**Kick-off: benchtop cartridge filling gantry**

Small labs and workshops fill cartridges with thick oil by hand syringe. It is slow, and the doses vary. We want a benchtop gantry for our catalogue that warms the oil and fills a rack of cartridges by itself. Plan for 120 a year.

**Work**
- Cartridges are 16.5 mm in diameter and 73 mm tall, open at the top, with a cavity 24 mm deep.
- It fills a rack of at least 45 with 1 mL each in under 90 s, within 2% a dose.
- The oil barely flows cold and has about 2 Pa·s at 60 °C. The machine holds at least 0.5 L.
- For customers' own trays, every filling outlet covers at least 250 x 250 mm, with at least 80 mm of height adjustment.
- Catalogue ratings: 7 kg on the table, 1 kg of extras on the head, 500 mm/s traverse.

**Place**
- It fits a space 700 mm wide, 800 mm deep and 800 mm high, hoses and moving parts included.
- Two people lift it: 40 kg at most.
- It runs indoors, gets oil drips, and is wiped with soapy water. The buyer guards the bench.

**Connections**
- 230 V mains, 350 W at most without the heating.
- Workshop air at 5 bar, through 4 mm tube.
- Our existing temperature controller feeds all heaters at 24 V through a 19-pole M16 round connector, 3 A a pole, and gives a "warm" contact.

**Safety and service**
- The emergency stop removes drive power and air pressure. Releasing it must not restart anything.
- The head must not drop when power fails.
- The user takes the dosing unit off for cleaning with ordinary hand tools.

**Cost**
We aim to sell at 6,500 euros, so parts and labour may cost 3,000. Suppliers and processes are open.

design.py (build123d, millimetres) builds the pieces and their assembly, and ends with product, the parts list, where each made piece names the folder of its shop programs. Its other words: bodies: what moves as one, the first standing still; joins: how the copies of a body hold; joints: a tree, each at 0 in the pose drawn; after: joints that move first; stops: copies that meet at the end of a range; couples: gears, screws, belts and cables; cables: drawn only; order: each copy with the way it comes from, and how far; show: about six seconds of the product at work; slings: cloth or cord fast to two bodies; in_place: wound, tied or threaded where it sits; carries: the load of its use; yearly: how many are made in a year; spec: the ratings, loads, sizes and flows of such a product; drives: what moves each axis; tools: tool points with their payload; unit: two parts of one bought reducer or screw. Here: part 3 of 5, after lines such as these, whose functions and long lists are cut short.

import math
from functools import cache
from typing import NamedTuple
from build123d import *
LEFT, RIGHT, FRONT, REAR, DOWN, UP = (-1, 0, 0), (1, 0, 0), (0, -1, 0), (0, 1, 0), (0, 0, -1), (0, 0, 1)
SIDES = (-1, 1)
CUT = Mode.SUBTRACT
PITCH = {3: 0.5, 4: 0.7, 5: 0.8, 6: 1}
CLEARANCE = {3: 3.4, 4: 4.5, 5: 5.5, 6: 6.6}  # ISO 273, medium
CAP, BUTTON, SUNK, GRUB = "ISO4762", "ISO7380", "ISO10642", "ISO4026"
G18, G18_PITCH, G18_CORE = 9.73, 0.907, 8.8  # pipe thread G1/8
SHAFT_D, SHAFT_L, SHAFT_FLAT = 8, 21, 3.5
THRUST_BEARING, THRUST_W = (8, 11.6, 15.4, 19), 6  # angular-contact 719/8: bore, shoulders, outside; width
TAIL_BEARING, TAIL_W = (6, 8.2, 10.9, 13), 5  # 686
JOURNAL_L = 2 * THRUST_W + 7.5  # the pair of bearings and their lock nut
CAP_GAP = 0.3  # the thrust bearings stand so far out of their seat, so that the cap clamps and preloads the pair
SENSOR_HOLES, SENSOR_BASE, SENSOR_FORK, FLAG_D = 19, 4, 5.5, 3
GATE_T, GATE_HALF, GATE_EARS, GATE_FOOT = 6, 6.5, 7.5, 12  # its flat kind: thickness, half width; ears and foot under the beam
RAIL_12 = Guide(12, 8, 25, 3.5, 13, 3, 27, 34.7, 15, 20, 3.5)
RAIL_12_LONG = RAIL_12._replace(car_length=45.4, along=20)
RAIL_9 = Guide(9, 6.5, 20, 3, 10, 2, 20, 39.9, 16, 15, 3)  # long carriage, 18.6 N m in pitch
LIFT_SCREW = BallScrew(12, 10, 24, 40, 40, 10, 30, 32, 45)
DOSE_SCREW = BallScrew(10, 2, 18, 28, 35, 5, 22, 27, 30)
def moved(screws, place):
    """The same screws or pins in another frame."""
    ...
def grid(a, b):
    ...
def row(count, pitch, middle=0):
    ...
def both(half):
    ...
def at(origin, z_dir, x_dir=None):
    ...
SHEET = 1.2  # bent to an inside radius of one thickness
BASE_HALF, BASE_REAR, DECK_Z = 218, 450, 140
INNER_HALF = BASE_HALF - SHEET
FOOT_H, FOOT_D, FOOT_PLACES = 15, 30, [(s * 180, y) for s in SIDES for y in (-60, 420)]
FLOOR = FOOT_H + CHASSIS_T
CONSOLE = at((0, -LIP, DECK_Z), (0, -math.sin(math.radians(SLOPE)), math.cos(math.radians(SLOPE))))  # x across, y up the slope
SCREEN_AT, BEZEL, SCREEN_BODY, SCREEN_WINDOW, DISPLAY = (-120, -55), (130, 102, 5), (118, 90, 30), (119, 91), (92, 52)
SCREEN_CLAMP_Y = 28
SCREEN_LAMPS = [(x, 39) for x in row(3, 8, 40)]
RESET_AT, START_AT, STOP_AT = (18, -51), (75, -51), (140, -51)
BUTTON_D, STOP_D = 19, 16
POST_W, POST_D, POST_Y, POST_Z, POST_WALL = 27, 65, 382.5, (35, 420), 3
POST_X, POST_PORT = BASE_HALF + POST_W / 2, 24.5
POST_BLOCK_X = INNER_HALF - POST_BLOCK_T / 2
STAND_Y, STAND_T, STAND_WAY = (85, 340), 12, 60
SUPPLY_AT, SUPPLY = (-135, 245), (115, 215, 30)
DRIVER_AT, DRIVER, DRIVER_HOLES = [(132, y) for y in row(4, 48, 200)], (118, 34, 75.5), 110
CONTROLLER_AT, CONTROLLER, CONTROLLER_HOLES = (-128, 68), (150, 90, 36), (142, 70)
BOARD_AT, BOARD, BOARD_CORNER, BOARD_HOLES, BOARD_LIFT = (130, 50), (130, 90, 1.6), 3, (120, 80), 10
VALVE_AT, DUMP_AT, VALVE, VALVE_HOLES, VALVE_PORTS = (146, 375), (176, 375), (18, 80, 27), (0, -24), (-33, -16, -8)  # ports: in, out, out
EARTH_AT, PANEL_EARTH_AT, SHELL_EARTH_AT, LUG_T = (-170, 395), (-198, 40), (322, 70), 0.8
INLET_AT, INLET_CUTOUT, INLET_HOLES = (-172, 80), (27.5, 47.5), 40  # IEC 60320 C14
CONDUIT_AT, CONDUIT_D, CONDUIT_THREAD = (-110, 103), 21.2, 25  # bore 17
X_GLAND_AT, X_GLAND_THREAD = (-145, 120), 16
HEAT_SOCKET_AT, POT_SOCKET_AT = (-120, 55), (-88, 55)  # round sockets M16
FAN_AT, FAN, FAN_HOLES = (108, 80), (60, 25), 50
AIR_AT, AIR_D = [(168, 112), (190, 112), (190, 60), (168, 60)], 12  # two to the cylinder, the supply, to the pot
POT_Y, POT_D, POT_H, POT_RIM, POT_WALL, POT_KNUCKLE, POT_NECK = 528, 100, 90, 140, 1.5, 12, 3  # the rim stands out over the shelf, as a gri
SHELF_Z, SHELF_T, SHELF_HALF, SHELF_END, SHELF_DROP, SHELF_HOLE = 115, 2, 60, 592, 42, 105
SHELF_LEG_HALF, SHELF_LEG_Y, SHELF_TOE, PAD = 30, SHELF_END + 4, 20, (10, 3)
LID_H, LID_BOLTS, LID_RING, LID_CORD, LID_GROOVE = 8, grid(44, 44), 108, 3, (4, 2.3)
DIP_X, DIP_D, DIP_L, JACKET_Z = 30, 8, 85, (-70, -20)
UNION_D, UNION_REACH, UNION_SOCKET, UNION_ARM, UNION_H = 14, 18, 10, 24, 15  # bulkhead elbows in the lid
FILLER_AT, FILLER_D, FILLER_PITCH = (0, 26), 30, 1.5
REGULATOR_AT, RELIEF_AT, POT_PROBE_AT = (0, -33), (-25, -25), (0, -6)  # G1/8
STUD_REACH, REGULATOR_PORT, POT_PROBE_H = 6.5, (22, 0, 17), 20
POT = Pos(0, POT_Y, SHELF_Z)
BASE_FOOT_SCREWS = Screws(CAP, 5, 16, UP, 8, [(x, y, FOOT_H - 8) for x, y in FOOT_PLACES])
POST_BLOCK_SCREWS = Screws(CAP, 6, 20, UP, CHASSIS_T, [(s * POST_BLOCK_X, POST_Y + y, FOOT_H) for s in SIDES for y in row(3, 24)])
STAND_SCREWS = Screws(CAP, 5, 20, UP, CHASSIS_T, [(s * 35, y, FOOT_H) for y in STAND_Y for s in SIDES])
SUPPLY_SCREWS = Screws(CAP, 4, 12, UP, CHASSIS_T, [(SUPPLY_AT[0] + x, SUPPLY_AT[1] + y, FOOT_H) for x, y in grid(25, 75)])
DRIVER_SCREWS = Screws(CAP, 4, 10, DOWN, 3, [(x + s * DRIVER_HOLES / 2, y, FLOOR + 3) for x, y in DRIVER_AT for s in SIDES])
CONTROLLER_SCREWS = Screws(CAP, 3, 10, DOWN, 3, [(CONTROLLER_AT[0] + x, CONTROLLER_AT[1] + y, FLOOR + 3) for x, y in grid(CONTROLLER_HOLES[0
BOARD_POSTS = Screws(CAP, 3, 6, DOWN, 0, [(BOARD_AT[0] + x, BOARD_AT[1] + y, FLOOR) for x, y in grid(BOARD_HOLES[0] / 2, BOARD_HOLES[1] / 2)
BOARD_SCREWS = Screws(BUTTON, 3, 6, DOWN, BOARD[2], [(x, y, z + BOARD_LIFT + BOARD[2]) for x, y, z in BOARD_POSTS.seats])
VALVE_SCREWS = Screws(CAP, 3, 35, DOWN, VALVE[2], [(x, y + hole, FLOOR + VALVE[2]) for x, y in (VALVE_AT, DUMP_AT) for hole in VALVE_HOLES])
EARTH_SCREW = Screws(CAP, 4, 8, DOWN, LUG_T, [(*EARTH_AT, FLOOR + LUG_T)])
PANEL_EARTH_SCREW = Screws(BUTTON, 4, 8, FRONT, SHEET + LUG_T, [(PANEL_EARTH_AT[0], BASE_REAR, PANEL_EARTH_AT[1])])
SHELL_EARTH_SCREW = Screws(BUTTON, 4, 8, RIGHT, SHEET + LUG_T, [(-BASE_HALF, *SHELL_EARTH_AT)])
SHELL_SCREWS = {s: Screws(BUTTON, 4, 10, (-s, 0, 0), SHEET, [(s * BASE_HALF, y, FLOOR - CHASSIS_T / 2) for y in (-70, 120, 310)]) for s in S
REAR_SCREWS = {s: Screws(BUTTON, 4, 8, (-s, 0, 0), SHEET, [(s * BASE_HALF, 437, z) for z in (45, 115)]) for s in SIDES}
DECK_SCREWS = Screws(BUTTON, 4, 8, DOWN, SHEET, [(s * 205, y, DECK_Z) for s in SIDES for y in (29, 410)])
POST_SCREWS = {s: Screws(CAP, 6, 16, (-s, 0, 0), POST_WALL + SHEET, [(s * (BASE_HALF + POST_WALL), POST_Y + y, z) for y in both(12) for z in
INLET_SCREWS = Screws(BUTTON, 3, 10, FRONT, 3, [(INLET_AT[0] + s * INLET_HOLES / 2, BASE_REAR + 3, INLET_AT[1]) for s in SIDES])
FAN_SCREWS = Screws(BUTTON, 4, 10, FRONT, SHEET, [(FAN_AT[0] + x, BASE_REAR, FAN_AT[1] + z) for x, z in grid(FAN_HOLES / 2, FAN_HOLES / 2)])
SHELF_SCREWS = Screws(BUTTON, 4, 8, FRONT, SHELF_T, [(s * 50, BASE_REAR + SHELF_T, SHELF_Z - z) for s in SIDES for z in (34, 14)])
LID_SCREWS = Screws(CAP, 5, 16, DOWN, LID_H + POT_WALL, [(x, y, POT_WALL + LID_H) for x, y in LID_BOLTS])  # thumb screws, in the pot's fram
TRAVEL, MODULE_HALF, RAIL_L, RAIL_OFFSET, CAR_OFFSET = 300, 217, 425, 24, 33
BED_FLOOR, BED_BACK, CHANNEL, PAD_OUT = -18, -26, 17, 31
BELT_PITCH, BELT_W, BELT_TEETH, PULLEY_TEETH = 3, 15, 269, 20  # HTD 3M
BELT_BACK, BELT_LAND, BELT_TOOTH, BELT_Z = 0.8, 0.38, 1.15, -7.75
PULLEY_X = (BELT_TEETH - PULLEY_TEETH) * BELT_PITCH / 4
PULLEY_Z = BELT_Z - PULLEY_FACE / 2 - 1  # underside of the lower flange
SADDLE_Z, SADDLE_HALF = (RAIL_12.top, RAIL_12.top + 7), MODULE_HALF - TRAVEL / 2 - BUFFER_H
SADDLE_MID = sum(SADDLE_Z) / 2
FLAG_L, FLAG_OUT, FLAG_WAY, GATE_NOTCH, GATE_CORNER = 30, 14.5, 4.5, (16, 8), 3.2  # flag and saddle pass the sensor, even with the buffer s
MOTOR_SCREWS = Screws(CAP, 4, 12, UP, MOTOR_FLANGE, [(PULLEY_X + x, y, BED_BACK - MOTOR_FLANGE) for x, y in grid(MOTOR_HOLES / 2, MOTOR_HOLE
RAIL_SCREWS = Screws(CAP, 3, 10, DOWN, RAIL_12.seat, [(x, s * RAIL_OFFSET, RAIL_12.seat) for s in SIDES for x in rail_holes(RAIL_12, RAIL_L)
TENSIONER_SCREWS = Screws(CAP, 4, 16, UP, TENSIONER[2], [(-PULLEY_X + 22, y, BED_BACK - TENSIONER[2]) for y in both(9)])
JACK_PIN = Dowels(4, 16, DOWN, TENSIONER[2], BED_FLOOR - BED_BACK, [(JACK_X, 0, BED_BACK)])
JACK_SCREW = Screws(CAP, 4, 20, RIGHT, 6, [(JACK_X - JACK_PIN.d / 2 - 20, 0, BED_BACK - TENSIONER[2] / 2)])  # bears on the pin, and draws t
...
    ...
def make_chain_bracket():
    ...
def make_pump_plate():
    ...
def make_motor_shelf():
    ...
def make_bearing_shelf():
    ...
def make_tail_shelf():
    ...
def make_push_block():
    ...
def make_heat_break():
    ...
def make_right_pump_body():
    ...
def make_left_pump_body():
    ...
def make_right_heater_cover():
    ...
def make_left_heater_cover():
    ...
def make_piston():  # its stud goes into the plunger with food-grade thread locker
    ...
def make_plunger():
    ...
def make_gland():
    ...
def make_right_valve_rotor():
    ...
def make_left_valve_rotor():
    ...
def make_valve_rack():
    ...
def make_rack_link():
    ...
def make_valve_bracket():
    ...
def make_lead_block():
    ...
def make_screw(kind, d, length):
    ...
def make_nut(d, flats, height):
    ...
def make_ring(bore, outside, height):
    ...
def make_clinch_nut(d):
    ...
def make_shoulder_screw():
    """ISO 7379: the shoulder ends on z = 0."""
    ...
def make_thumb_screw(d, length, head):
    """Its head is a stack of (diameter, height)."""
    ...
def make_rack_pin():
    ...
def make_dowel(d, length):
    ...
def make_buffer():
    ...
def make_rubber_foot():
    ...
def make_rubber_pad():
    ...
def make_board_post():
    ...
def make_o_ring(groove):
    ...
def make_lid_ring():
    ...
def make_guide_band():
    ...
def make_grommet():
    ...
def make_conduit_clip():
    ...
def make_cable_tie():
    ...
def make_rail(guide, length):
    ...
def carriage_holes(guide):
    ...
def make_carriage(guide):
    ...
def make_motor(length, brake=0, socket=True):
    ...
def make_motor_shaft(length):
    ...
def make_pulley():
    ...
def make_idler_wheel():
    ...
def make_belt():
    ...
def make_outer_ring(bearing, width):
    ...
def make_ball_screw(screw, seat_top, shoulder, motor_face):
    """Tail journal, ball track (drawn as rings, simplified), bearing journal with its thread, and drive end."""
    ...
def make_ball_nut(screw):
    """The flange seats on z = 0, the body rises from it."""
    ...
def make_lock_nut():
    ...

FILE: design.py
@cache
def make_coupling():
    with BuildPart() as coupling:
        turned([(3, 0), (10, 0), (10, 22), (SHAFT_D / 2, 22), (SHAFT_D / 2, 7.7), (3, 7.7)])
        for z in (8.5, 10.7, 12.9):  # flexing slots
            turned([(7.5, z), (10, z), (10, z + 0.6), (7.5, z + 0.6)], CUT)
        for z in (0, 14.5):  # clamp slits and the screws across them
            block((-0.4, 0.4), (-10, 0), (z, z + 7.5), CUT)
            drill([(-4, -6.5, z + 3.7)], LEFT, 5, 6)
        drill([(-5, -10, 3.7), (-5, -10, 18.2)], REAR, 4.5, 3)
    return coupling.part


@cache
def make_sensor():
    with BuildPart() as sensor:
        block(both(12.7), both(3.5), (0, SENSOR_BASE))
        fillet(sensor.edges().filter_by(Axis.Z), 3)
        block(both(6.5), (0, 15), (0, SENSOR_BASE))
        for s in SIDES:
            block((s * 2.5, s * 6.2), both(3), (SENSOR_BASE, SENSOR_BASE + SENSOR_FORK))
        drill([(x, 0, 0) for x in both(SENSOR_HOLES / 2)], UP, 3.2, SENSOR_BASE)
        drill([(0, 6, 0)], UP, 4, 1.5)
    return sensor.part


@cache
def make_flat_sensor():
    """Its beam crosses the z axis, along which the flag goes right through."""
    with BuildPart() as sensor:
        block(both(12.7), row(2, 7, -GATE_EARS), (0, SENSOR_BASE))
        fillet(sensor.edges().filter_by(Axis.Z), 3)
        block(both(GATE_HALF), (-GATE_FOOT, 3), (0, GATE_T))
        block(both(2.5), both(3), (0, GATE_T), CUT)
        drill([(x, -GATE_EARS, 0) for x in both(SENSOR_HOLES / 2)], UP, 3.2, SENSOR_BASE)
    return sensor.part


@cache
def make_sensor_lamp():
    with BuildPart() as lamp:
        rounds([(0, 6, 0)], UP, 4, 1.5)
    return lamp.part


def chain_joints():
    """The pins of the drag chain, from its fixed end round the bend to the carriage."""
    low = CHAIN_Z + CHAIN_H / 2
    lower = [(x, low) for x in range(CHAIN_BEND_X, CHAIN_FIXED_X + 20, -CHAIN_PITCH)][::-1]
    bend = [(CHAIN_BEND_X + CHAIN_R * math.sin(a), low + CHAIN_R * (1 - math.cos(a))) for a in (math.pi * k / CHAIN_LINKS_IN_BEND for k in range(1, CHAIN_LINKS_IN_BEND))]
    upper = [(x, low + 2 * CHAIN_R) for x in range(CHAIN_BEND_X, CHAIN_MOVING_X + 20, -CHAIN_PITCH)]
    return [(CHAIN_FIXED_X, low), *lower, *bend, *upper, (CHAIN_MOVING_X + CHAIN_PITCH, low + 2 * CHAIN_R)]


def make_drag_chain():  # its links drawn as one
    joints = [Vector(*p) for p in chain_joints()]
    ways = [(b - a).normalized() for a, b in zip(joints, joints[1:])]
    mitres = [(a + b) / (1 + a.dot(b)) for a, b in zip(ways[:1] + ways, ways + ways[-1:])]
    middle = Plane.XZ.offset(-CHAIN_Y)

    def band(half):
        left, right = ([(p.X - s * half * m.Y, p.Y + s * half * m.X) for p, m in zip(joints, mitres)] for s in SIDES)
        return outline(left + right[::-1], middle)

    with BuildPart() as chain:
        extrude(band(CHAIN_H / 2), CHAIN_W / 2, both=True)
        extrude(band(CHAIN_H / 2 - CHAIN_WALL), CHAIN_W / 2 - CHAIN_WALL, both=True, mode=CUT)
        with BuildSketch(middle) as windows:  # gaps between the cross bars
            for p, way in list(zip(joints, ways))[1:-1]:
                with Locations(p + way * CHAIN_PITCH / 2):
                    Rectangle(11, CHAIN_H + 2, rotation=math.degrees(math.atan2(way.Y, way.X)))
            with Locations(joints[0] + Vector(13, CHAIN_H / 2)):
                Rectangle(26, CHAIN_H)
        extrude(windows.sketch, CHAIN_W / 2 - CHAIN_WALL, both=True, mode=CUT)
        for s in SIDES:
            with BuildSketch(Plane.XZ.offset(-CHAIN_Y - s * CHAIN_W / 2)) as seams:  # each link's pin and the end of its side plate
                for p, m in list(zip(joints, mitres))[1:-1]:
                    with Locations(p):
                        Circle(3)
                    with Locations(p - m * 6):
                        Rectangle(0.8, CHAIN_H + 4, rotation=math.degrees(math.atan2(m.Y, m.X)))
            extrude(seams.sketch, 0.7, both=True, mode=CUT)
        clearance_holes(CHAIN_FOOT_SCREWS)
    return chain.part


def make_chain_end():
    x = (CHAIN_MOVING_X, CHAIN_MOVING_X + CHAIN_PITCH)
    with BuildPart() as end:
        block(x, row(2, CHAIN_W, CHAIN_Y), (CHAIN_TOP - CHAIN_H, CHAIN_TOP))
        block(x, row(2, CHAIN_W - 2 * CHAIN_WALL, CHAIN_Y), (CHAIN_TOP - CHAIN_H + CHAIN_WALL, CHAIN_TOP - CHAIN_WALL), CUT)
        rounds(CHAIN_HEAD_SCREWS.mouths, DOWN, 7, 2 * CHAIN_WALL)  # threaded inserts
        tapped_holes(CHAIN_HEAD_SCREWS, 2 * CHAIN_WALL)
    return end.part


# ---------------------------------------------------------------- bought: pump and air
def slide_lug(x, play, mode):
    """What the two pistons push, inside the body, and its neck out to the table."""
    y, z = CYLINDER_AXIS
    block(x, row(2, 7 + 2 * play, y), row(2, 12 + 2 * play, z), mode)
    block(x, (y, SLIDE_TABLE_Y[0]), row(2, 6 + 2 * play, z), mode)


def make_cylinder_body():
    y, z = CYLINDER_AXIS
    with BuildPart() as body:
        block(CYLINDER_X, CYLINDER_Y, CYLINDER_Z)
        block((VALVE_BRACKET_X[1] + 1, CYLINDER_X[1]), (CYLINDER_Y[0], CYLINDER_Y[0] + 2.5), (z - 11, z + 11), CUT)
        rounds([(VALVE_BRACKET_X[1] + 1, CYLINDER_Y[0] + 3, z + s * 6) for s in SIDES], RIGHT, 5, 24)
        block((96, 102), (CYLINDER_Y[0], CYLINDER_Y[0] + 2.5), (z - 9, z + 9))
        drill([(x, CYLINDER_Y[0], z + s * 15.5) for x in (80, 99) for s in SIDES], REAR, 3.4, 6)
        slide_lug((CYLINDER_ROOM, CYLINDER_END), 0.05, CUT)
        drill([(CYLINDER_END, y, z)], RIGHT, 5, CYLINDER_X[1] - CYLINDER_END)  # M5 for the adjuster
        drill([(x, y, CYLINDER_Z[0]) for x, y in AIR_PORTS], UP, 5, 5)  # M5
        drill(CYLINDER_SCREWS.mouths, REAR, 3, 6.5)
    return body.part


def make_cylinder_slide():
    with BuildPart() as slide:
        slide_lug((CYLINDER_ROOM, CYLINDER_ROOM + CYLINDER_LUG), 0, Mode.ADD)
        block((LINK_X[0], CYLINDER_X[1]), SLIDE_TABLE_Y, SLIDE_TABLE_Z)
        tapped_holes(LINK_SCREWS, SLIDE_TABLE_Y[1] - SLIDE_TABLE_Y[0])
    return slide.part


@cache
def make_fitting(thread, reach, flats, length, bore):
    """A straight tube fitting that seats on z = 0."""
    with BuildPart() as fitting:
        rounds([(0, 0, 0)], DOWN, thread, reach)
        hexagon(flats, (0, length * 0.4))
        rounds([(0, 0, 0)], UP, flats - 1.5, length)
        drill([(0, 0, length)], DOWN, bore, length + reach)
    return fitting.part


@cache
def make_pot_union():
    """A bulkhead elbow: the dip tube enters from below, the hose along x."""
    bore = DIP_D - 2
    with BuildPart() as union:
        rounds([(0, 0, 0)], DOWN, UNION_D, UNION_REACH)
        hexagon(17, (0, 5))
        block(both(6), both(6), (5, UNION_H + 6))
        rounds([(0, 0, UNION_H)], RIGHT, 11, UNION_ARM)
        rounds([(UNION_ARM, 0, UNION_H)], LEFT, 15, 12)
        drill([(0, 0, -UNION_REACH)], UP, bore, UNION_REACH + UNION_H + bore / 2 + 0.5)
        drill([(0, 0, UNION_H)], RIGHT, bore - 0.5, UNION_ARM)
        drill([(0, 0, -UNION_REACH)], UP, DIP_D, UNION_SOCKET)
    return union.part


def lid_stud():
    """A G1/8 stud with its hexagon."""
    rounds([(0, 0, 0)], DOWN, G18, STUD_REACH)
    hexagon(14, (0, 5))


def make_regulator():
    with BuildPart() as regulator:
        lid_stud()
        block(both(12), both(12), (5, 29))
        rounds([(0, 0, 29)], UP, 20, 29)  # knob
        rounds([(0, -12, REGULATOR_PORT[2])], FRONT, 23, 14)  # gauge
        rounds([REGULATOR_PORT], LEFT, 9, 10)
    return regulator.part


def make_relief_valve():
    with BuildPart() as valve:
        lid_stud()
        turned([(0, 5), (6, 5), (6, 26), (2, 26), (2, 32), (0, 32)])
    return valve.part


def make_pot_probe():
    with BuildPart() as probe:
        lid_stud()
        rounds([(0, 0, 0)], DOWN, 4, POT_H - 5)
        rounds([(0, 0, 0)], UP, 6, POT_PROBE_H)
    return probe.part


def make_filler_cap():
    with BuildPart() as cap:
        turned([(0, -LID_H), (FILLER_D / 2, -LID_H), (FILLER_D / 2, 0), (18, 0), (18, 11), (17, 12), (0, 12)])
    return cap.part


@cache
def make_needle():
    with BuildPart() as needle:
        turned([(0, 6), (3, 6), (3, -8), (1.6, -11), (1.05, -11), (1.05, -NEEDLE_L), (0, -NEEDLE_L)])
        hexagon(9, (-5, 0))
        drill([(0, 0, 6)], DOWN, 1.6, NEEDLE_L + 6)
    return needle.part


@cache
def make_rod(d, length):
    with BuildPart() as rod:
        rounds([(0, 0, 0)], UP, d, length)
    return rod.part


SLEEVE_D, SLEEVE_H, SLEEVE_LEAN = 7, 26, -4


@cache
def make_heater_sleeve():
    with BuildPart() as sleeve:
        for x, z in ((0, 0), (SLEEVE_LEAN, SLEEVE_H)):
            with BuildSketch(Plane.XY.offset(z)):
                with Locations((x, 0)):
                    Circle(SLEEVE_D / 2)
        loft()
    return sleeve.part


@cache
def make_solenoid_valve():
    w, length, h = VALVE
    with BuildPart() as valve:
        block(both(w / 2), (-length / 2, 8), (0, h))
        block(both(w / 2 + 2), (8, length / 2), (0, h + 3))  # coil
        rounds([(0, y, h) for y in VALVE_PORTS], UP, 7, 9)  # push-in ports
        drill([(0, y, 0) for y in VALVE_HOLES], UP, 3.3, h)
    return valve.part


@cache
def make_cartridge():
    r = CARTRIDGE_D / 2
    with BuildPart() as cartridge:
        turned([(0, 0), (r - 1, 0), (r, 1), (r, CARTRIDGE_L), (r - 1.2, CARTRIDGE_L), (r - 1.2, CARTRIDGE_L - 24), (0, CARTRIDGE_L - 24)])
    return cartridge.part


# ---------------------------------------------------------------- bought: electrics
def make_touchscreen():
    with BuildPart() as screen:
        plate(BEZEL, corner=4)
        chamfer(screen.edges().group_by(Axis.Z)[-1], 1.5)
        block(both(SCREEN_BODY[0] / 2), both(SCREEN_BODY[1] / 2), (-SCREEN_BODY[2], 0))
        block(both(BEZEL[0] / 2 - 3), row(2, DISPLAY[1] + 8, 3), (BEZEL[2] - 0.3, BEZEL[2]), CUT)
        block(both(DISPLAY[0] / 2), row(2, DISPLAY[1], 3), (BEZEL[2] - 2, BEZEL[2]), CUT)
        block(both(DISPLAY[0] / 2 + 3), row(2, DISPLAY[1] + 6, 3), (BEZEL[2] - 3.4, BEZEL[2] - 1), CUT)
        drill([(x, y, BEZEL[2]) for x, y in SCREEN_LAMPS], DOWN, 2, 0.6)
        for s, y in grid(1, SCREEN_CLAMP_Y):  # slots for the clamps
            block((s * (SCREEN_BODY[0] / 2 - 3), s * SCREEN_BODY[0] / 2), row(2, 8, y), (-14, -11), CUT)
    return screen.part


def make_display():
    with BuildPart() as display:
        block(both(DISPLAY[0] / 2 + 3), row(2, DISPLAY[1] + 6, 3), (BEZEL[2] - 3, BEZEL[2] - 1))
    return display.part


@cache
def make_screen_clamp():
    side = SCREEN_BODY[0] / 2
    with BuildPart() as clamp:
        block((side - 3, side + 8), both(4), (-14, -11))
        rounds([(side + 5, 0, -SHEET)], DOWN, 4, 17)
    return clamp.part


LAMP_RING = [(6, 2), (6, -1.5), (9, -1.5), (9, 0), (8.5, 0), (8.5, 2)]


@cache
def make_button_lamp():
    with BuildPart() as lamp:
        turned(LAMP_RING)
    return lamp.part


@cache
def make_push_button():
    with BuildPart() as button:
        turned([(0, 2.2), (6, 2), *LAMP_RING[1:-1], (8.5, 2), (10, 2), (11.5, 0.6), (11.5, 0), (BUTTON_D / 2, 0), (BUTTON_D / 2, -16), (8.5, -16), (8.5, -30), (0, -30)])
        for x in row(3, 4.75):
            block(row(2, 0.6, x), both(1.4), (-37, -30))
    return button.part


def make_stop_button():
    with BuildPart() as button:
        turned([(0, 4), (10, 4), (10, 0), (STOP_D / 2, 0), (STOP_D / 2, -14), (7, -14), (7, -28), (0, -28)])
        for x, y in grid(3, 3):
            block(row(2, 0.6, x), row(2, 2.8, y), (-34, -28))
    return button.part


def make_mushroom():
    with BuildPart() as head:
        with BuildSketch(Plane.XZ):
            with BuildLine():
                Polyline((0, 23), (0, 4), (7, 4), (7, 11), (13.5, 12), (13.5, 19))
                RadiusArc((13.5, 19), (0, 23), -26)
            make_face()
        revolve(axis=Axis.Z)
    return head.part


def make_power_supply():
    w, length, h = SUPPLY
    with BuildPart() as supply:
        block(both(w / 2), both(length / 2), (0, h))
        block(both(w / 2 - 1), (length / 2 - 17, length / 2), (8, h), CUT)
        block(both(43), (length / 2 - 16, length / 2 - 2), (8, 18))  # terminal row
        drill([(x, length / 2 - 9, 18) for x in row(9, 9.5)], DOWN, 6, 1)
        drill([(0, -55, h)], DOWN, 56, 2)  # its fan
        drill([(x, y, 0) for x, y in grid(25, 75)], UP, 4, 5.5)
    return supply.part


@cache
def make_driver():
    length, w, h = DRIVER
    with BuildPart() as driver:
        block(both(length / 2), both(w / 2), (0, 3))
        block(both(length / 2 - 9), both(w / 2), (3, h - 10))
        for y in row(3, 3.5, 11):  # cooling fins
            block(both(length / 2), row(2, 2, y), (8, h), CUT)
        for x in ((-42, -12), (8, 42)):  # signal and power plugs
            block(x, (-12, -2), (h - 10, h))
        drill([(x, 0, 0) for x in both(DRIVER_HOLES / 2)], UP, CLEARANCE[4], 3)
    return driver.part


def make_controller():
    length, w, h = CONTROLLER
    with BuildPart() as controller:
        block(both(length / 2), both(w / 2), (0, 3))
        block(both(length / 2 - 9), both(w / 2), (3, h - 8))
        for s in SIDES:  # terminal rows
            block(both(58), (s * 32, s * 42), (h - 8, h))
        drill([(x, y, 0) for x, y in grid(CONTROLLER_HOLES[0] / 2, CONTROLLER_HOLES[1] / 2)], UP, CLEARANCE[3], 3)
    return controller.part


def make_mains_inlet():
    with BuildPart() as inlet:
        plate((31, 51.5, 3))
        block(both(25), both(6), (0, 3))
        block(both(INLET_CUTOUT[0] / 2 - 0.6), both(INLET_CUTOUT[1] / 2 - 0.6), (-24, 0))
        block(both(12), (-22, -5.5), (-14, 3), CUT)
        rounds([(-7, -15, -14), (7, -15, -14), (0, -11, -14)], UP, 3, 14)  # pins
        block(both(9), (8, 20), (3, 6))  # rocker
        drill([(x, 0, 0) for x in both(INLET_HOLES / 2)], UP, CLEARANCE[3], 3)
    return inlet.part


@cache
def make_round_socket(thread):
    """GX series: its flange bears on the panel's back, z = 0."""
    r = thread / 2
    with BuildPart() as socket:
        turned([(0, -7), (r, -7), (r, -2), (r + 1.5, -2), (r + 1.5, 0), (r, 0), (r, 10), (r - 1.3, 10), (r - 1.3, 2), (0, 2)])
    return socket.part


@cache
def make_round_plug(thread):
    r = thread / 2
    with BuildPart() as plug:
        turned([(0, 2), (r - 1.4, 2), (r - 1.4, 10), (r, 10), (r, 5), (r + 1.5, 5), (r + 1.5, 13), (r - 0.3, 13), (r - 0.3, 24), (r - 1.8, 27), (r - 1.8, 32), (0, 32)])
        block(both(r - 2.5), both(r + 0.5), (27.5, 31.5))  # cable clamp
    return plug.part


def make_fan():
    side, depth = FAN
    with BuildPart() as fan:
        plate((side, side, depth), corner=4)
        drill([(0, 0, 0)], UP, side - 3, depth)
        rounds([(0, 0, 2)], UP, 30, depth - 4)
        with Locations((0, 0, 3)):
            with PolarLocations(21, 4):
                Box(17, 3, 2)  # struts
        with Locations((0, 0, 14)):
            with PolarLocations(20.5, 7):
                Box(13, 1.2, 16, rotation=(40, 0, 0))  # blades
        drill([(x, y, 0) for x, y in grid(FAN_HOLES / 2, FAN_HOLES / 2)], UP, 3.2, depth)
    return fan.part


def make_ring_terminal():
    with BuildPart() as terminal:
        rounds([(0, 0, 0)], UP, 8, LUG_T)
        block(both(2), (0, 10), (0, LUG_T))
        rounds([(0, 8, 2.25)], REAR, 4.5, 10)
        drill([(0, 0, 0)], UP, 4.3, 1)
    return terminal.part


FIXINGS = {
    "Foot screw": BASE_FOOT_SCREWS,
    "Post block screw": POST_BLOCK_SCREWS,
    "Stand screw": STAND_SCREWS,
    "Supply screw": SUPPLY_SCREWS,
    "Driver screw": DRIVER_SCREWS,
    "Controller screw": CONTROLLER_SCREWS,
    "Board screw": BOARD_SCREWS,
    "Valve screw": VALVE_SCREWS,
    "Earth screw": EARTH_SCREW,
    "Panel earth screw": PANEL_EARTH_SCREW,
    "Shell earth screw": SHELL_EARTH_SCREW,
    "Left shell screw": SHELL_SCREWS[-1],
    "Right shell screw": SHELL_SCREWS[1],
    "Left rear screw": REAR_SCREWS[-1],
    "Right rear screw": REAR_SCREWS[1],
    "Deck screw": DECK_SCREWS,
    "Left post screw": POST_SCREWS[-1],
    "Right post screw": POST_SCREWS[1],
    "Inlet screw": INLET_SCREWS,
    "Pot shelf screw": SHELF_SCREWS,
    "Y motor screw": moved(MOTOR_SCREWS, Y_MODULE),
    "Y rail screw": moved(RAIL_SCREWS, Y_MODULE),
    "Y tensioner screw": moved(TENSIONER_SCREWS, Y_MODULE),
    "Y jack screw": moved(JACK_SCREW, Y_MODULE),
    "Y idler screw": moved(IDLER_SCREW, Y_MODULE),
    "Y pulley screw": moved(PULLEY_SCREW, Y_MODULE),
    "Y sensor screw": moved(SENSOR_SCREWS[1], Y_MODULE),
    "Y carriage screw": moved(CAR_SCREWS, TABLE),
    "Y anchor screw": moved(ANCHOR_SCREWS, TABLE),
    "Y clamp screw": moved(CLAMP_SCREWS, TABLE),
    "X motor screw": moved(MOTOR_SCREWS, X_MODULE),
    "X rail screw": moved(RAIL_SCREWS, X_MODULE),
    "X tensioner screw": moved(TENSIONER_SCREWS, X_MODULE),
    "X jack screw": moved(JACK_SCREW, X_MODULE),
    "X idler screw": moved(IDLER_SCREW, X_MODULE),
    "X pulley screw": moved(PULLEY_SCREW, X_MODULE),
    "X sensor screw": moved(SENSOR_SCREWS[-1], X_MODULE),
    "X carriage screw": moved(CAR_SCREWS, CARRIAGE),
    "X anchor screw": moved(ANCHOR_SCREWS, CARRIAGE),
    "X clamp screw": moved(CLAMP_SCREWS, CARRIAGE),
    "Bed screw": moved(BED_SCREWS, Y_MODULE),
    "Front cap screw": moved(BED_CAP_SCREWS[-1], Y_MODULE),
    "Rear cap screw": moved(BED_CAP_SCREWS[1], Y_MODULE),
    "Front cover screw": moved(COVER_CAP_SCREWS[-1], Y_MODULE),
    "Rear cover screw": moved(COVER_CAP_SCREWS[1], Y_MODULE),
    "Table screw": moved(TABLE_SCREWS, TABLE),
    "Riser screw": moved(RISER_SCREWS, TABLE),
    "Tray screw": moved(TRAY_SCREWS, TABLE),
    "Rack pin screw": moved(RACK_PIN_SCREWS, TABLE),
    "Rack top screw": moved(RACK_TOP_SCREWS, RACK),
    "Rack foot screw": moved(RACK_FOOT_SCREWS, RACK),
    "Rack base screw": moved(RACK_BASE_SCREWS, RACK),
    "Left end screw": moved(END_SCREWS[1], X_MODULE),
    "Right end screw": moved(END_SCREWS[-1], X_MODULE),
    "Bridge screw": moved(BRIDGE_SCREWS, X_MODULE),
    "End cap screw": moved(END_CAP_SCREWS, X_MODULE),
    "Beam cover screw": moved(FACE_SCREWS, X_MODULE),
    "Clip screw": moved(CLIP_SCREW, CLIPS[0]),
    "Top clip screw": moved(CLIP_SCREW, CLIPS[1]),
    "Chain foot screw": CHAIN_FOOT_SCREWS,
    "Chain head screw": CHAIN_HEAD_SCREWS,
    "Wing screw": moved(WING_SCREWS, LIFT),
    "Z rail screw": moved(Z_RAIL_SCREWS, LIFT),
    "Z foot screw": moved(Z_FOOT_SCREWS, LIFT),
    "Z top screw": moved(Z_TOP_SCREWS, LIFT),
    "Z cap screw": moved(Z_CAP_SCREWS, LIFT),
    "Z plate screw": moved(Z_PLATE_SCREWS, LIFT),
    "Z motor screw": moved(Z_MOTOR_SCREWS, LIFT),
    "Z carriage screw": moved(Z_CAR_SCREWS, LIFT),
    "Z nut screw": moved(Z_NUT_SCREWS, LIFT),
    "Z sensor screw": moved(Z_SENSOR_SCREWS, LIFT),
    "Slide screw": moved(SLIDE_SCREWS, LIFT),
    "Bracket screw": moved(BRACKET_SCREWS, LIFT),
    "Pump screw": moved(PUMP_SCREWS, PUMP),
    "Pump rail screw": moved(PUMP_RAIL_SCREWS, PUMP),
    "Tail shelf screw": moved(TAIL_SHELF_SCREWS, PUMP),
    "Bearing shelf screw": moved(BEARING_SHELF_SCREWS, PUMP),
    "Motor shelf screw": moved(MOTOR_SHELF_SCREWS, PUMP),
    "Pump cap screw": moved(PUMP_CAP_SCREWS, PUMP),
    "Pump motor screw": moved(PUMP_MOTOR_SCREWS, PUMP),
    "Pump sensor screw": moved(PUMP_SENSOR_SCREWS, PUMP),
    "Push block screw": moved(PUSH_SCREWS, PUMP),
    "Pump nut screw": moved(PUMP_NUT_SCREWS, PUMP),
    "Body screw": moved(BODY_SCREWS, PUMP),
    "Heater cover screw": moved(COVER_SCREWS, PUMP),

    "Heater screw": moved(HEATER_SCREWS, PUMP),
    "Probe screw": moved(PROBE_SCREWS, PUMP),
    "Valve bracket screw": moved(VALVE_BRACKET_SCREWS, PUMP),
    "Cylinder screw": moved(CYLINDER_SCREWS, PUMP),
    "Valve rack screw": moved(RACK_BAR_SCREWS, PUMP),
    "Link screw": moved(LINK_SCREWS, PUMP),
    "Lead block screw": moved(LEAD_BLOCK_SCREWS, PUMP),
}
PINS = {  # the piece that they are pressed into, and the pins
    "Y jack pin": ("Y bed-1", moved(JACK_PIN, Y_MODULE)),
    "X jack pin": ("Beam-1", moved(JACK_PIN, X_MODULE)),
    "Z foot dowel": ("Z base-1", moved(Z_FOOT_DOWELS, LIFT)),
    "Z top dowel": ("Z base-1", moved(Z_TOP_DOWELS, LIFT)),
    "Z plate dowel": ("Z base-1", moved(Z_PLATE_DOWELS, LIFT)),
    "Z rail pin": ("Z base-1", moved(Z_RAIL_PINS, LIFT)),
    "Tail shelf dowel": ("Pump plate-1", moved(TAIL_SHELF_DOWELS, PUMP)),
    "Bearing shelf dowel": ("Pump plate-1", moved(BEARING_SHELF_DOWELS, PUMP)),
    "Motor shelf dowel": ("Pump plate-1", moved(MOTOR_SHELF_DOWELS, PUMP)),
    "Pump rail pin": ("Pump plate-1", moved(PUMP_RAIL_PINS, PUMP)),
    "Body dowel": ("Pump plate-1", moved(BODY_DOWELS, PUMP)),
}
BELT_MOTOR_L, Z_BRAKE_L = 56, 23
MODULES, SLIDERS = (Y_MODULE, X_MODULE), (TABLE, CARRIAGE)
MOTORS = (Y_MODULE * at((PULLEY_X, 0, BED_BACK), UP, FRONT), X_MODULE * at((PULLEY_X, 0, BED_BACK), UP, REAR), LIFT * at((0, 0, Z_MOTOR_Z), DOWN, REAR))
SPINDLES = (LIFT * Pos(0, 0, Z_THRUST - CAP_GAP), PUMP * Pos(0, 0, PUMP_SHOULDER - CAP_GAP))
TAILS = (LIFT * Pos(0, 0, Z_BLOCK_T - TAIL_W - 1), PUMP * Pos(0, 0, TAIL_SHELF_Z[1] - TAIL_W - 1))
GATES = (Y_MODULE * at((MODULE_HALF, 0, SADDLE_MID), LEFT, FRONT), X_MODULE * at((-MODULE_HALF, 0, SADDLE_MID), RIGHT, REAR))
SENSORS = (LIFT * at((SENSOR_X, Z_BLOCK_FRONT - SENSOR_BASE, Z_SHOULDER + Z_BLOCK_T / 2), REAR, LEFT), PUMP * at((SENSOR_X, SHELF_FRONT - SENSOR_BASE, sum(BEARING_SHELF_Z) / 2), REAR, LEFT))
GROMMETS = (Y_MODULE * Pos(*Y_SENSOR_WAY, -1), Y_MODULE * at((*Y_SENSOR_WAY, BED_BACK), DOWN), X_MODULE * at((*X_SENSOR_WAY, BED_BACK), DOWN), PUMP * Pos(*PUMP_SENSOR_WAY, PUMP_MOTOR_Z))
SCREEN = CONSOLE * Pos(*SCREEN_AT)
PISTONS = [PUMP * Pos(s * PISTON_X, PISTON_Y, 0) for s in SIDES]
ROTORS = [PUMP * at((s * PISTON_X, 0, VALVE_Z), REAR) for s in SIDES]
HEATERS = [PUMP * Pos(s * HEATER_AT[0], HEATER_AT[1], BODY_H) for s in SIDES]
REAR_SOCKETS = [at((x, BASE_REAR - SHEET, z), REAR) for x, z in (HEAT_SOCKET_AT, POT_SOCKET_AT)]
HEAD_SOCKETS = [LIFT * at((x + BRACKET_T, y, z), LEFT) for x, y, z in EAR_SOCKETS]
LID = POT * Pos(0, 0, POT_WALL)
LID_TOP = LID * Pos(0, 0, LID_H)
UNIONS = [LID_TOP * Rot(0, 0, a) * Pos(DIP_X, 0, 0) for a in (180, 0)]


def heads(screws):
    return [at(point, tuple(-v for v in screws.way)) for point in screws.seats]


def fitted(name):
    screws = FIXINGS[name]
    return [place * make_screw(screws.kind, screws.d, screws.length) for place in heads(screws)]


def pinned(name):
    pins = PINS[name][1]
    return [at(Vector(point) - Vector(pins.way) * (pins.length - pins.proud), pins.way) * make_dowel(pins.d, pins.length) for point in pins.seats]


def behind(screws, sheet=SHEET):
    """Places for nuts on the far side of the sheet that the screws go into."""
    return [at(mouth + Vector(screws.way) * sheet, screws.way) for mouth in screws.mouths]


def on_rear_panel(x, z, way=REAR):
    return at((x, BASE_REAR - SHEET * (way == FRONT), z), way, RIGHT if way == FRONT else LEFT)


def cartridges(colour):
    return [RACK * Pos(COLUMNS[i], ROWS[j], RACK_BASE_T) * make_cartridge() for i, j in CARTRIDGES[colour]]


def several(places, piece):
    return [place * piece for place in places]


if __name__ == "__main__":
    assembly = Compound(children=[
        # base
        Location() * make_chassis_plate(),  # Chassis plate-1
        *several([Pos(x, y, 0) for x, y in FOOT_PLACES], make_rubber_foot()),  # Rubber foot
        *several([Pos(-2 * POST_BLOCK_X, 0, 0), Location()], make_post_block()),  # Post block
        *several([Pos(0, y - STAND_Y[0], 0) for y in STAND_Y], make_bed_stand()),  # Bed stand
        Location() * make_left_side_panel(),  # Left side panel-1
        Location() * make_right_side_panel(),  # Right side panel-1
        Location() * make_console(),  # Console-1
        Location() * make_rear_panel(),  # Rear panel-1
        *several([Pos(0, 0, 2 * DECK_Z - SHEET) * Rot(0, 180, 0), Location()], make_deck()),  # Deck
        *several([place for screws in (DECK_SCREWS, *REAR_SCREWS.values(), SHELF_SCREWS) for place in behind(screws)], make_clinch_nut(4)),  # Clinch nut
        SCREEN * make_touchscreen(),  # Touchscreen-1
        SCREEN * make_display(),  # Display-1
        *several([SCREEN * Rot(0, 0, a) * Pos(0, y, 0) for a in (180, 0) for y in both(SCREEN_CLAMP_Y)], make_screen_clamp()),  # Screen clamp
        CONSOLE * Pos(*RESET_AT) * make_push_button(),  # Reset button-1
        CONSOLE * Pos(*RESET_AT) * make_button_lamp(),  # Reset lamp-1
        CONSOLE * Pos(*START_AT) * make_push_button(),  # Start button-1
        CONSOLE * Pos(*START_AT) * make_button_lamp(),  # Start lamp-1
        *several([CONSOLE * Pos(x, y, -SHEET - 3) for x, y in (RESET_AT, START_AT)], make_nut(BUTTON_D, 22, 3)),  # Button nut
        CONSOLE * Pos(*STOP_AT) * make_stop_button(),  # Emergency stop-1
        CONSOLE * Pos(*STOP_AT) * make_mushroom(),  # Stop mushroom-1
        CONSOLE * Pos(*STOP_AT, -SHEET - 3) * make_nut(STOP_D, 19, 3),  # Stop nut-1
        Pos(*SUPPLY_AT, FLOOR) * make_power_supply(),  # Power supply-1
        *several([Pos(x, y, FLOOR) for x, y in DRIVER_AT], make_driver()),  # Stepper driver
        Pos(*CONTROLLER_AT, FLOOR) * make_controller(),  # Motion controller-1
        *several(heads(BOARD_POSTS), make_board_post()),  # Board post
        Pos(*BOARD_AT, FLOOR + BOARD_LIFT) * make_stop_board(),  # Stop board-1
        Pos(*VALVE_AT, FLOOR) * make_solenoid_valve(),  # Solenoid valve-1
        Pos(*DUMP_AT, FLOOR) * make_solenoid_valve(),  # Dump valve-1
        *several([Pos(*EARTH_AT, FLOOR), on_rear_panel(*PANEL_EARTH_AT, FRONT), at((-INNER_HALF, *SHELL_EARTH_AT), RIGHT)], make_ring_terminal()),  # Earth terminal
        *several([at(stud.mouths[0], stud.way) for stud in (PANEL_EARTH_SCREW, SHELL_EARTH_SCREW)], make_nut(4, 7, 3.2)),  # Earth nut
        on_rear_panel(*INLET_AT) * make_mains_inlet(),  # Mains inlet-1
        *several(behind(INLET_SCREWS), make_nut(3, 5.5, 2.4)),  # Inlet nut
        on_rear_panel(*FAN_AT, FRONT) * make_fan(),  # Fan-1
        *several(heads(FAN_SCREWS), make_screw(BUTTON, 4, FAN_SCREWS.length)),  # Fan screw
        *several(REAR_SOCKETS, make_round_socket(16)),  # Rear socket
        *several([place * Pos(0, 0, SHEET) for place in REAR_SOCKETS], make_nut(16, 18, 2)),  # Rear socket nut
        REAR_SOCKETS[1] * make_round_plug(16),  # Pot plug-1
        on_rear_panel(*CONDUIT_AT) * make_fitting(CONDUIT_THREAD, 10, 30, 22, CONDUIT_D + 0.5),  # Conduit gland-1
        on_rear_panel(*CONDUIT_AT, FRONT) * make_nut(CONDUIT_THREAD, 30, 5),  # Conduit nut-1
        on_rear_panel(*X_GLAND_AT) * make_fitting(X_GLAND_THREAD, 8, 19, 20, 9),  # X cable gland-1
        on_rear_panel(*X_GLAND_AT, FRONT) * make_nut(X_GLAND_THREAD, 20, 5),  # X gland nut-1
        *several([on_rear_panel(x, z) for x, z in AIR_AT], make_fitting(AIR_D, 14, 14, 12, 4.2)),  # Air bulkhead
        *several([on_rear_panel(x, z, FRONT) for x, z in AIR_AT], make_nut(AIR_D, 14, 4)),  # Air bulkhead nut
        Location() * make_pot_shelf(),  # Pot shelf-1
        Pos(0, SHELF_LEG_Y + SHELF_TOE - PAD[0] + 2, PAD[1]) * make_rubber_pad(),  # Rubber pad-1
        POT * make_oil_pot(),  # Oil pot-1
        *several(behind(moved(LID_SCREWS, POT), SHELF_T), make_clinch_nut(LID_SCREWS.d)),  # Lid nut
        POT * Pos(0, 0, JACKET_Z[0]) * make_ring(POT_D, POT_D + 4, JACKET_Z[1] - JACKET_Z[0]),  # Pot heater-1
        LID * make_pot_lid(),  # Pot lid-1
        LID * Pos(0, 0, LID_GROOVE[1] / 2) * make_lid_ring(),  # Lid ring-1
        *several(heads(moved(LID_SCREWS, POT)), make_thumb_screw(LID_SCREWS.d, LID_SCREWS.length, ((10, 7.5), (20, 4)))),  # Lid screw
        LID_TOP * Pos(*FILLER_AT) * make_filler_cap(),  # Filler cap-1
        LID_TOP * Pos(*REGULATOR_AT) * make_regulator(),  # Pot regulator-1
        LID_TOP * Pos(*RELIEF_AT) * make_relief_valve(),  # Relief valve-1
        LID_TOP * Pos(*POT_PROBE_AT) * make_pot_probe(),  # Pot probe-1
        *several([union * Pos(0, 0, UNION_SOCKET - UNION_REACH) for union in UNIONS], make_dip_tube()),  # Dip tube
        *several(UNIONS, make_pot_union()),  # Pot union
        *several([union * at((0, 0, -LID_H), DOWN) for union in UNIONS], make_nut(UNION_D, 17, 4)),  # Pot union nut
        # the belt drives: Y first, then X
        Y_MODULE * make_y_bed(),  # Y bed-1
        X_MODULE * make_beam(),  # Beam-1
        *several([module * Pos(0, y, 0) for module in MODULES for y in both(RAIL_OFFSET)], make_rail(RAIL_12, RAIL_L)),  # Rail
        *several([slider * Pos(x, y, 0) for slider in SLIDERS for x, y in CARRIAGES], make_carriage(RAIL_12)),  # Rail carriage
        *several(MOTORS[:2], make_motor(BELT_MOTOR_L)),  # Belt motor
        *several([module * Pos(PULLEY_X, 0, BED_BACK) for module in MODULES], make_motor_shaft(BELT_MOTOR_L)),  # Belt motor shaft
        *several([module * Pos(PULLEY_X, 0, PULLEY_Z) for module in MODULES], make_pulley()),  # Pulley
        *several(MODULES, make_tensioner()),  # Tensioner
        *several([module * Pos(-PULLEY_X, 0, PULLEY_Z) * Rot(0, 0, 180 / PULLEY_TEETH) for module in MODULES], make_idler_wheel()),  # Idler
        *several([module * Pos(-PULLEY_X, 0, PULLEY_Z - 0.5) for module in MODULES], make_ring(5.05, 8, IDLER_SCREW.grip + 0.5)),  # Idler race
        *several([module * Pos(0, 0, BELT_Z) for module in MODULES], make_belt()),  # Belt
        *several(SLIDERS, make_belt_anchor()),  # Belt anchor
        *several(SLIDERS, make_belt_clamp()),  # Belt clamp
        TABLE * make_y_saddle(),  # Y saddle-1
        CARRIAGE * make_x_saddle(),  # X saddle-1
        *several([*(slider * heads(BUFFERS[s])[0] for slider in SLIDERS for s in SIDES), *(LIFT * heads(Z_BUFFERS[s])[0] for s in SIDES)], make_buffer()),  # Buffer
        *several([slider * at((s * (SADDLE_HALF + FLAG_OUT), 0, SADDLE_MID), (-s, 0, 0)) for slider, s in zip(SLIDERS, (1, -1))], make_dowel(FLAG_D, FLAG_L)),  # Home flag
        *several(GATES, make_flat_sensor()),  # Belt axis sensor
        *several(SENSORS, make_sensor()),  # Home sensor
        *several(SENSORS, make_sensor_lamp()),  # Sensor lamp
        *several(GROMMETS, make_grommet()),  # Grommet
        # Y covers, table and rack
        Y_MODULE * make_y_cover(),  # Y cover-1
        Y_MODULE * make_y_front_cap(),  # Y front cap-1
        Y_MODULE * make_y_rear_cap(),  # Y rear cap-1
        TABLE * make_table_plate(),  # Table plate-1
        TABLE * make_riser(),  # Riser-1
        TABLE * make_tray(),  # Tray-1
        *several([TABLE * Pos(x, y, RACK_PIN_FOOT) for x, y in RACK_PINS], make_rack_pin()),  # Rack pin
        RACK * make_rack_base(),  # Rack base-1
        RACK * make_rack_top(),  # Rack top-1
        *several([RACK * Pos(0, 0, RACK_BASE_T + k * FOAM[2]) for k in range(2)], make_foam_layer()),  # Foam layer
        *several([RACK * Pos(x, y, RACK_BASE_T) for x, y in CORNER_POSTS], make_corner_standoff()),  # Corner standoff
        *several([RACK * Pos(x, y, RACK_BASE_T) for x, y in MIDDLE_POSTS], make_middle_standoff()),  # Middle standoff
        *several([RACK * Pos(x, y, 0) for x, y in CORNER_POSTS], make_rack_foot()),  # Rack foot
        *cartridges("Yellow"),  # Yellow cartridge
        *cartridges("Magenta"),  # Magenta cartridge
        *cartridges("Orange"),  # Orange cartridge
        *cartridges("Blue"),  # Blue cartridge
        *cartridges("Green"),  # Green cartridge
        *cartridges("Grey"),  # Grey cartridge
        *cartridges("Red"),  # Red cartridge
        *cartridges("Purple"),  # Purple cartridge
        # bridge
        *several([Pos(s * POST_X, POST_Y, POST_Z[0]) * Rot(0, 0, 90 - 90 * s) for s in SIDES], make_post()),  # Post
        X_MODULE * make_left_end_block(),  # Left end block-1
        X_MODULE * make_right_end_block(),  # Right end block-1
        *several([X_MODULE, X_MODULE * Pos(-2 * POST_X, 0, 0)], make_end_cap()),  # End cap
        X_MODULE * make_beam_cover(),  # Beam cover-1
        *several(CLIPS, make_conduit_clip()),  # Conduit clip
        Location() * make_drag_chain(),  # Drag chain-1
        Location() * make_chain_end(),  # Chain end-1
        # Z axis
        LIFT * make_z_base(),  # Z base-1
        LIFT * make_z_foot_block(),  # Z foot block-1
        LIFT * make_z_bearing_block(),  # Z bearing block-1
        LIFT * make_z_motor_plate(),  # Z motor plate-1
        *several([LIFT * at((x, Z_BASE_Y[0], Z_RAIL_MID), FRONT, UP) for x in both(Z_RAIL_X)], make_rail(RAIL_12, Z_RAIL_L)),  # Z rail
        *several([LIFT * at((x, Z_BASE_Y[0], Z_SADDLE_MID), FRONT, UP) for x in both(Z_RAIL_X)], make_carriage(RAIL_12_LONG)),  # Z carriage
        LIFT * make_ball_screw(LIFT_SCREW, Z_BLOCK_T, Z_THRUST - CAP_GAP, Z_MOTOR_Z),  # Z ball screw-1
        LIFT * Pos(0, 0, Z_NUT_SEAT) * make_ball_nut(LIFT_SCREW),  # Z ball nut-1
        MOTORS[2] * make_motor(BELT_MOTOR_L, Z_BRAKE_L),  # Z motor-1
        LIFT * at((0, 0, Z_MOTOR_Z), DOWN) * make_motor_shaft(BELT_MOTOR_L),  # Z motor shaft-1
        LIFT * make_z_saddle(),  # Z saddle-1
        LIFT * Pos(SENSOR_X, Z_BLOCK_FRONT + FLAG_D, Z_SADDLE_Z[1] - Z_FLAG_IN) * make_dowel(FLAG_D, Z_FLAG_L),  # Z flag-1
        LIFT * make_slide_plate(),  # Slide plate-1
        LIFT * make_chain_bracket(),  # Chain bracket-1
        *several(HEAD_SOCKETS[:2], make_round_socket(12)),  # Heater socket
        HEAD_SOCKETS[2] * make_round_socket(12),  # Signal socket-1
        HEAD_SOCKETS[3] * make_round_socket(12),  # Motor socket-1
        *several([place * Pos(0, 0, BRACKET_T) for place in HEAD_SOCKETS], make_nut(12, 14, 2)),  # Heater socket nut
        *several(HEAD_SOCKETS[:2], make_round_plug(12)),  # Heater plug
        HEAD_SOCKETS[2] * make_round_plug(12),  # Signal plug-1
        HEAD_SOCKETS[3] * make_round_plug(12),  # Motor plug-1
        # the two screw spindles: Z first, then the pump
        *several([spindle * Pos(0, 0, z) for spindle in SPINDLES for z in (0, THRUST_W)], make_outer_ring(THRUST_BEARING, THRUST_W)),  # Thrust outer ring
        *several([spindle * Pos(0, 0, z) for spindle in SPINDLES for z in (0, THRUST_W)], make_ring(*THRUST_BEARING[:2], THRUST_W)),  # Thrust inner ring
        *several(TAILS, make_outer_ring(TAIL_BEARING, TAIL_W)),  # Tail outer ring
        *several(TAILS, make_ring(*TAIL_BEARING[:2], TAIL_W)),  # Tail inner ring
        *several(SPINDLES, make_bearing_cap()),  # Bearing cap
        *several([spindle * Pos(0, 0, 2 * THRUST_W) for spindle in SPINDLES], make_lock_nut()),  # Lock nut
        *several([spindle * Pos(0, 0, JOURNAL_L) for spindle in SPINDLES], make_coupling()),  # Coupling
        # pump
        PUMP * make_pump_plate(),  # Pump plate-1
        PUMP * make_motor_shelf(),  # Motor shelf-1
        PUMP * make_bearing_shelf(),  # Bearing shelf-1
        PUMP * make_tail_shelf(),  # Tail shelf-1
        *several([PUMP * at((x, PLATE_Y[0], PUMP_RAIL_MID), FRONT, UP) for x in both(PUMP_RAIL_X)], make_rail(RAIL_9, PUMP_RAIL_L)),  # Pump rail
        *several([PUMP * at((x, PLATE_Y[0], PUMP_CAR_Z), FRONT, UP) for x in both(PUMP_RAIL_X)], make_carriage(RAIL_9)),  # Pump carriage
        PUMP * make_ball_screw(DOSE_SCREW, TAIL_SHELF_Z[1], PUMP_SHOULDER - CAP_GAP, PUMP_MOTOR_Z),  # Pump ball screw-1
        PUMP * at((0, 0, PUSH_Z[1]), DOWN) * make_ball_nut(DOSE_SCREW),  # Pump ball nut-1
        PUMP * at((0, 0, PUMP_MOTOR_Z), DOWN) * make_motor(PUMP_MOTOR_L, socket=False),  # Pump motor-1
        PUMP * at((0, 0, PUMP_MOTOR_Z), DOWN) * make_motor_shaft(PUMP_MOTOR_L),  # Pump motor shaft-1
        *several([PUMP * Pos(0, 0, PUMP_MOTOR_Z + z) for z in TIE_Z], make_cable_tie()),  # Cable tie
        PUMP * make_push_block(),  # Push block-1
        PUMP * Pos(SENSOR_X, SHELF_FRONT + FLAG_D + 0.5, PUSH_Z[1] - PUMP_FLAG_IN) * make_dowel(FLAG_D, PUMP_FLAG_L),  # Pump flag-1
        *several([piston * Pos(0, 0, PISTON_Z + PISTON_L) for piston in PISTONS], make_plunger()),  # Plunger
        *several([piston * Pos(0, 0, PUSH_Z[0] - ROD_WASHER[2]) for piston in PISTONS], make_ring(*ROD_WASHER)),  # Plunger washer
        *several([piston * Pos(0, 0, PUSH_Z[0]) for piston in PISTONS], make_shoulder_screw()),  # Plunger screw
        *several([piston * Pos(0, 0, PISTON_Z) for piston in PISTONS], make_piston()),  # Piston
        *several([piston * Pos(0, 0, PISTON_Z + RING_Z) for piston in PISTONS], make_o_ring(PISTON_GROOVE)),  # Piston ring
        *several([piston * Pos(0, 0, PISTON_Z + BAND_Z - RING_GROOVE / 2) for piston in PISTONS], make_guide_band()),  # Guide band
        *several([piston * Pos(0, 0, BODY_H) for piston in PISTONS], make_gland()),  # Gland
        *several([piston * Pos(0, 0, BODY_H + GLAND_H - GLAND_BUSH[2] - 1) for piston in PISTONS], make_ring(*GLAND_BUSH)),  # Gland bush
        *several(PISTONS, make_needle()),  # Needle
        *several([PUMP * at((s * BODY_X[1], PISTON_Y, VALVE_Z), (s, 0, 0)) for s in SIDES], make_fitting(G18, STUD_REACH, 14, 12, 5.5)),  # Oil fitting
        PUMP * make_heat_break(),  # Heat break-1
        PUMP * make_left_pump_body(),  # Left pump body-1
        PUMP * make_right_pump_body(),  # Right pump body-1
        PUMP * make_left_heater_cover(),  # Left heater cover-1
        PUMP * make_right_heater_cover(),  # Right heater cover-1
        *several([heater * Pos(0, 0, -HEATER_L) for heater in HEATERS], make_rod(HEATER_D, HEATER_L)),  # Heater
        *several(HEATERS, make_heater_sleeve()),  # Heater sleeve
        *several([PUMP * Pos(x, HEATER_AT[1], BODY_H - PROBE_L) for x in both(PROBE_X)], make_rod(PROBE_D, PROBE_L + 4)),  # Temperature probe
        ROTORS[0] * make_left_valve_rotor(),  # Left valve rotor-1
        ROTORS[1] * make_right_valve_rotor(),  # Right valve rotor-1
        *several([rotor * Pos(0, 0, ROTOR_RING_Y) for rotor in ROTORS], make_o_ring(ROTOR_GROOVE)),  # Rotor ring
        *several([rotor * Pos(0, 0, BODY_Y[0] + RING_GROOVE / 2) for rotor in ROTORS], make_o_ring(ROTOR_D)),  # Nose ring
        PUMP * make_valve_rack(),  # Valve rack-1
        PUMP * make_rack_link(),  # Rack link-1
        PUMP * make_valve_bracket(),  # Valve bracket-1
        PUMP * make_cylinder_body(),  # Air cylinder-1
        PUMP * make_cylinder_slide(),  # Cylinder slide-1
        PUMP * at((ADJUSTER_X, *CYLINDER_AXIS), RIGHT) * make_thumb_screw(5, ADJUSTER_L, ((15, 5),)),  # Stroke adjuster-1
        PUMP * at((CYLINDER_X[1], *CYLINDER_AXIS), RIGHT) * make_nut(5, 8, 2.5),  # Adjuster nut-1
        *several([PUMP * at((x, y, CYLINDER_Z[0]), DOWN) for x, y in AIR_PORTS], make_fitting(5, 4, 8, AIR_FITTING_L, 2.5)),  # Air fitting
        PUMP * make_lead_block(),  # Lead block-1
        # screws
        *fitted("Foot screw"),  # Foot screw
        *fitted("Post block screw"),  # Post block screw
        *fitted("Stand screw"),  # Stand screw
        *fitted("Supply screw"),  # Supply screw
        *fitted("Driver screw"),  # Driver screw
        *fitted("Controller screw"),  # Controller screw
        *fitted("Board screw"),  # Board screw
        *fitted("Valve screw"),  # Valve screw
        *fitted("Earth screw"),  # Earth screw
        *fitted("Panel earth screw"),  # Panel earth screw
        *fitted("Shell earth screw"),  # Shell earth screw
        *fitted("Left shell screw"),  # Left shell screw
        *fitted("Right shell screw"),  # Right shell screw
        *fitted("Left rear screw"),  # Left rear screw
        *fitted("Right rear screw"),  # Right rear screw
        *fitted("Deck screw"),  # Deck screw
        *fitted("Left post screw"),  # Left post screw
        *fitted("Right post screw"),  # Right post screw
        *fitted("Inlet screw"),  # Inlet screw
        *fitted("Pot shelf screw"),  # Pot shelf screw
        *fitted("Y motor screw"),  # Y motor screw
        *fitted("Y rail screw"),  # Y rail screw
        *fitted("Y tensioner screw"),  # Y tensioner screw
        *fitted("Y jack screw"),  # Y jack screw
        *fitted("Y idler screw"),  # Y idler screw
        *fitted("Y pulley screw"),  # Y pulley screw
        *fitted("Y sensor screw"),  # Y sensor screw
        *fitted("Y carriage screw"),  # Y carriage screw
        *fitted("Y anchor screw"),  # Y anchor screw
        *fitted("Y clamp screw"),  # Y clamp screw
        *fitted("X motor screw"),  # X motor screw
        *fitted("X rail screw"),  # X rail screw
        *fitted("X tensioner screw"),  # X tensioner screw
        *fitted("X jack screw"),  # X jack screw
        *fitted("X idler screw"),  # X idler screw
        *fitted("X pulley screw"),  # X pulley screw
        *fitted("X sensor screw"),  # X sensor screw

        *fitted("X carriage screw"),  # X carriage screw
        *fitted("X anchor screw"),  # X anchor screw
        *fitted("X clamp screw"),  # X clamp screw
        *fitted("Bed screw"),  # Bed screw
        *fitted("Front cap screw"),  # Front cap screw
        *fitted("Rear cap screw"),  # Rear cap screw
        *fitted("Front cover screw"),  # Front cover screw
        *fitted("Rear cover screw"),  # Rear cover screw
        *fitted("Table screw"),  # Table screw
        *fitted("Riser screw"),  # Riser screw
        *fitted("Tray screw"),  # Tray screw
        *fitted("Rack pin screw"),  # Rack pin screw
        *fitted("Rack top screw"),  # Rack top screw
        *fitted("Rack foot screw"),  # Rack foot screw
        *fitted("Rack base screw"),  # Rack base screw
        *fitted("Left end screw"),  # Left end screw
        *fitted("Right end screw"),  # Right end screw
        *fitted("Bridge screw"),  # Bridge screw
        *fitted("End cap screw"),  # End cap screw
        *fitted("Beam cover screw"),  # Beam cover screw
        *fitted("Clip screw"),  # Clip screw
        *fitted("Top clip screw"),  # Top clip screw
        *fitted("Chain foot screw"),  # Chain foot screw
        *fitted("Chain head screw"),  # Chain head screw
        *fitted("Wing screw"),  # Wing screw
        *fitted("Z rail screw"),  # Z rail screw
        *fitted("Z foot screw"),  # Z foot screw
        *fitted("Z top screw"),  # Z top screw
        *fitted("Z cap screw"),  # Z cap screw
        *fitted("Z plate screw"),  # Z plate screw
        *fitted("Z motor screw"),  # Z motor screw
        *fitted("Z carriage screw"),  # Z carriage screw
        *fitted("Z nut screw"),  # Z nut screw
        *fitted("Z sensor screw"),  # Z sensor screw
        *fitted("Slide screw"),  # Slide screw
        *fitted("Bracket screw"),  # Bracket screw
        *fitted("Pump screw"),  # Pump screw
        *fitted("Pump rail screw"),  # Pump rail screw
        *fitted("Tail shelf screw"),  # Tail shelf screw
        *fitted("Bearing shelf screw"),  # Bearing shelf screw
        *fitted("Motor shelf screw"),  # Motor shelf screw
        *fitted("Pump cap screw"),  # Pump cap screw
        *fitted("Pump motor screw"),  # Pump motor screw
        *fitted("Pump sensor screw"),  # Pump sensor screw
        *fitted("Push block screw"),  # Push block screw
        *fitted("Pump nut screw"),  # Pump nut screw
        *fitted("Body screw"),  # Body screw
        *fitted("Heater cover screw"),  # Heater cover screw
        *fitted("Heater screw"),  # Heater screw
        *fitted("Probe screw"),  # Probe screw
        *fitted("Valve bracket screw"),  # Valve bracket screw
        *fitted("Cylinder screw"),  # Cylinder screw
        *fitted("Valve rack screw"),  # Valve rack screw
        *fitted("Link screw"),  # Link screw
        *fitted("Lead block screw"),  # Lead block screw
        # pins
        *pinned("Y jack pin"),  # Y jack pin
        *pinned("X jack pin"),  # X jack pin
        *pinned("Z foot dowel"),  # Z foot dowel
        *pinned("Z top dowel"),  # Z top dowel
        *pinned("Z plate dowel"),  # Z plate dowel
        *pinned("Z rail pin"),  # Z rail pin
        *pinned("Tail shelf dowel"),  # Tail shelf dowel
        *pinned("Bearing shelf dowel"),  # Bearing shelf dowel
        *pinned("Motor shelf dowel"),  # Motor shelf dowel
        *pinned("Pump rail pin"),  # Pump rail pin
        *pinned("Body dowel"),  # Body dowel
    ])


# ---------------------------------------------------------------- the product
def made(name, material, finish, threads=()):
    return name, {"folder": name.lower().replace(" ", "_"), "material": material, "finish": finish, **({"threads": list(threads)} if threads else {})}


def bought(name, what, material, finish, grams=None, threads=(), **more):
    return name, {"bought": what, "material": material, "finish": finish, **({"grams": grams} if grams else {}), **({"threads": list(threads)} if threads else {}), **more}


def thread(male, d, pitch, start, end):
    return {"male": male, "d": d, "pitch": pitch, "from": list(start), "to": list(end)}


def axial(male, d, pitch, z0, z1):
    return [thread(male, d, pitch, (0, 0, z0), (0, 0, z1))]


def taps(d, mouths, way, depth):
    return [thread(False, d, PITCH[d], tuple(Vector(p)), tuple(Vector(p) + Vector(way) * depth)) for p in mouths]


def carriage_taps(guide):
    return taps(3, carriage_holes(guide), DOWN, guide.thread_depth)


def copies(name, *numbers):
    """Named copies; all of a joint's screws or pins if no number is given."""
    joint = PINS[name][1] if name in PINS else FIXINGS.get(name)
    return [f"{name}-{k}" for k in numbers or range(1, len(joint.seats) + 1 if joint else 2)]


def every(*names):
    return [copy for name in names for copy in copies(name)]


def span(name, first, last):
    return copies(name, *range(first, last + 1))


def way_in(place, way):
    return [round(v, 4) for v in (Rot(*place.orientation) * Pos(*way)).position]


def spot(place, *point):
    return [round(v, 2) for v in (place * Pos(*point)).position]
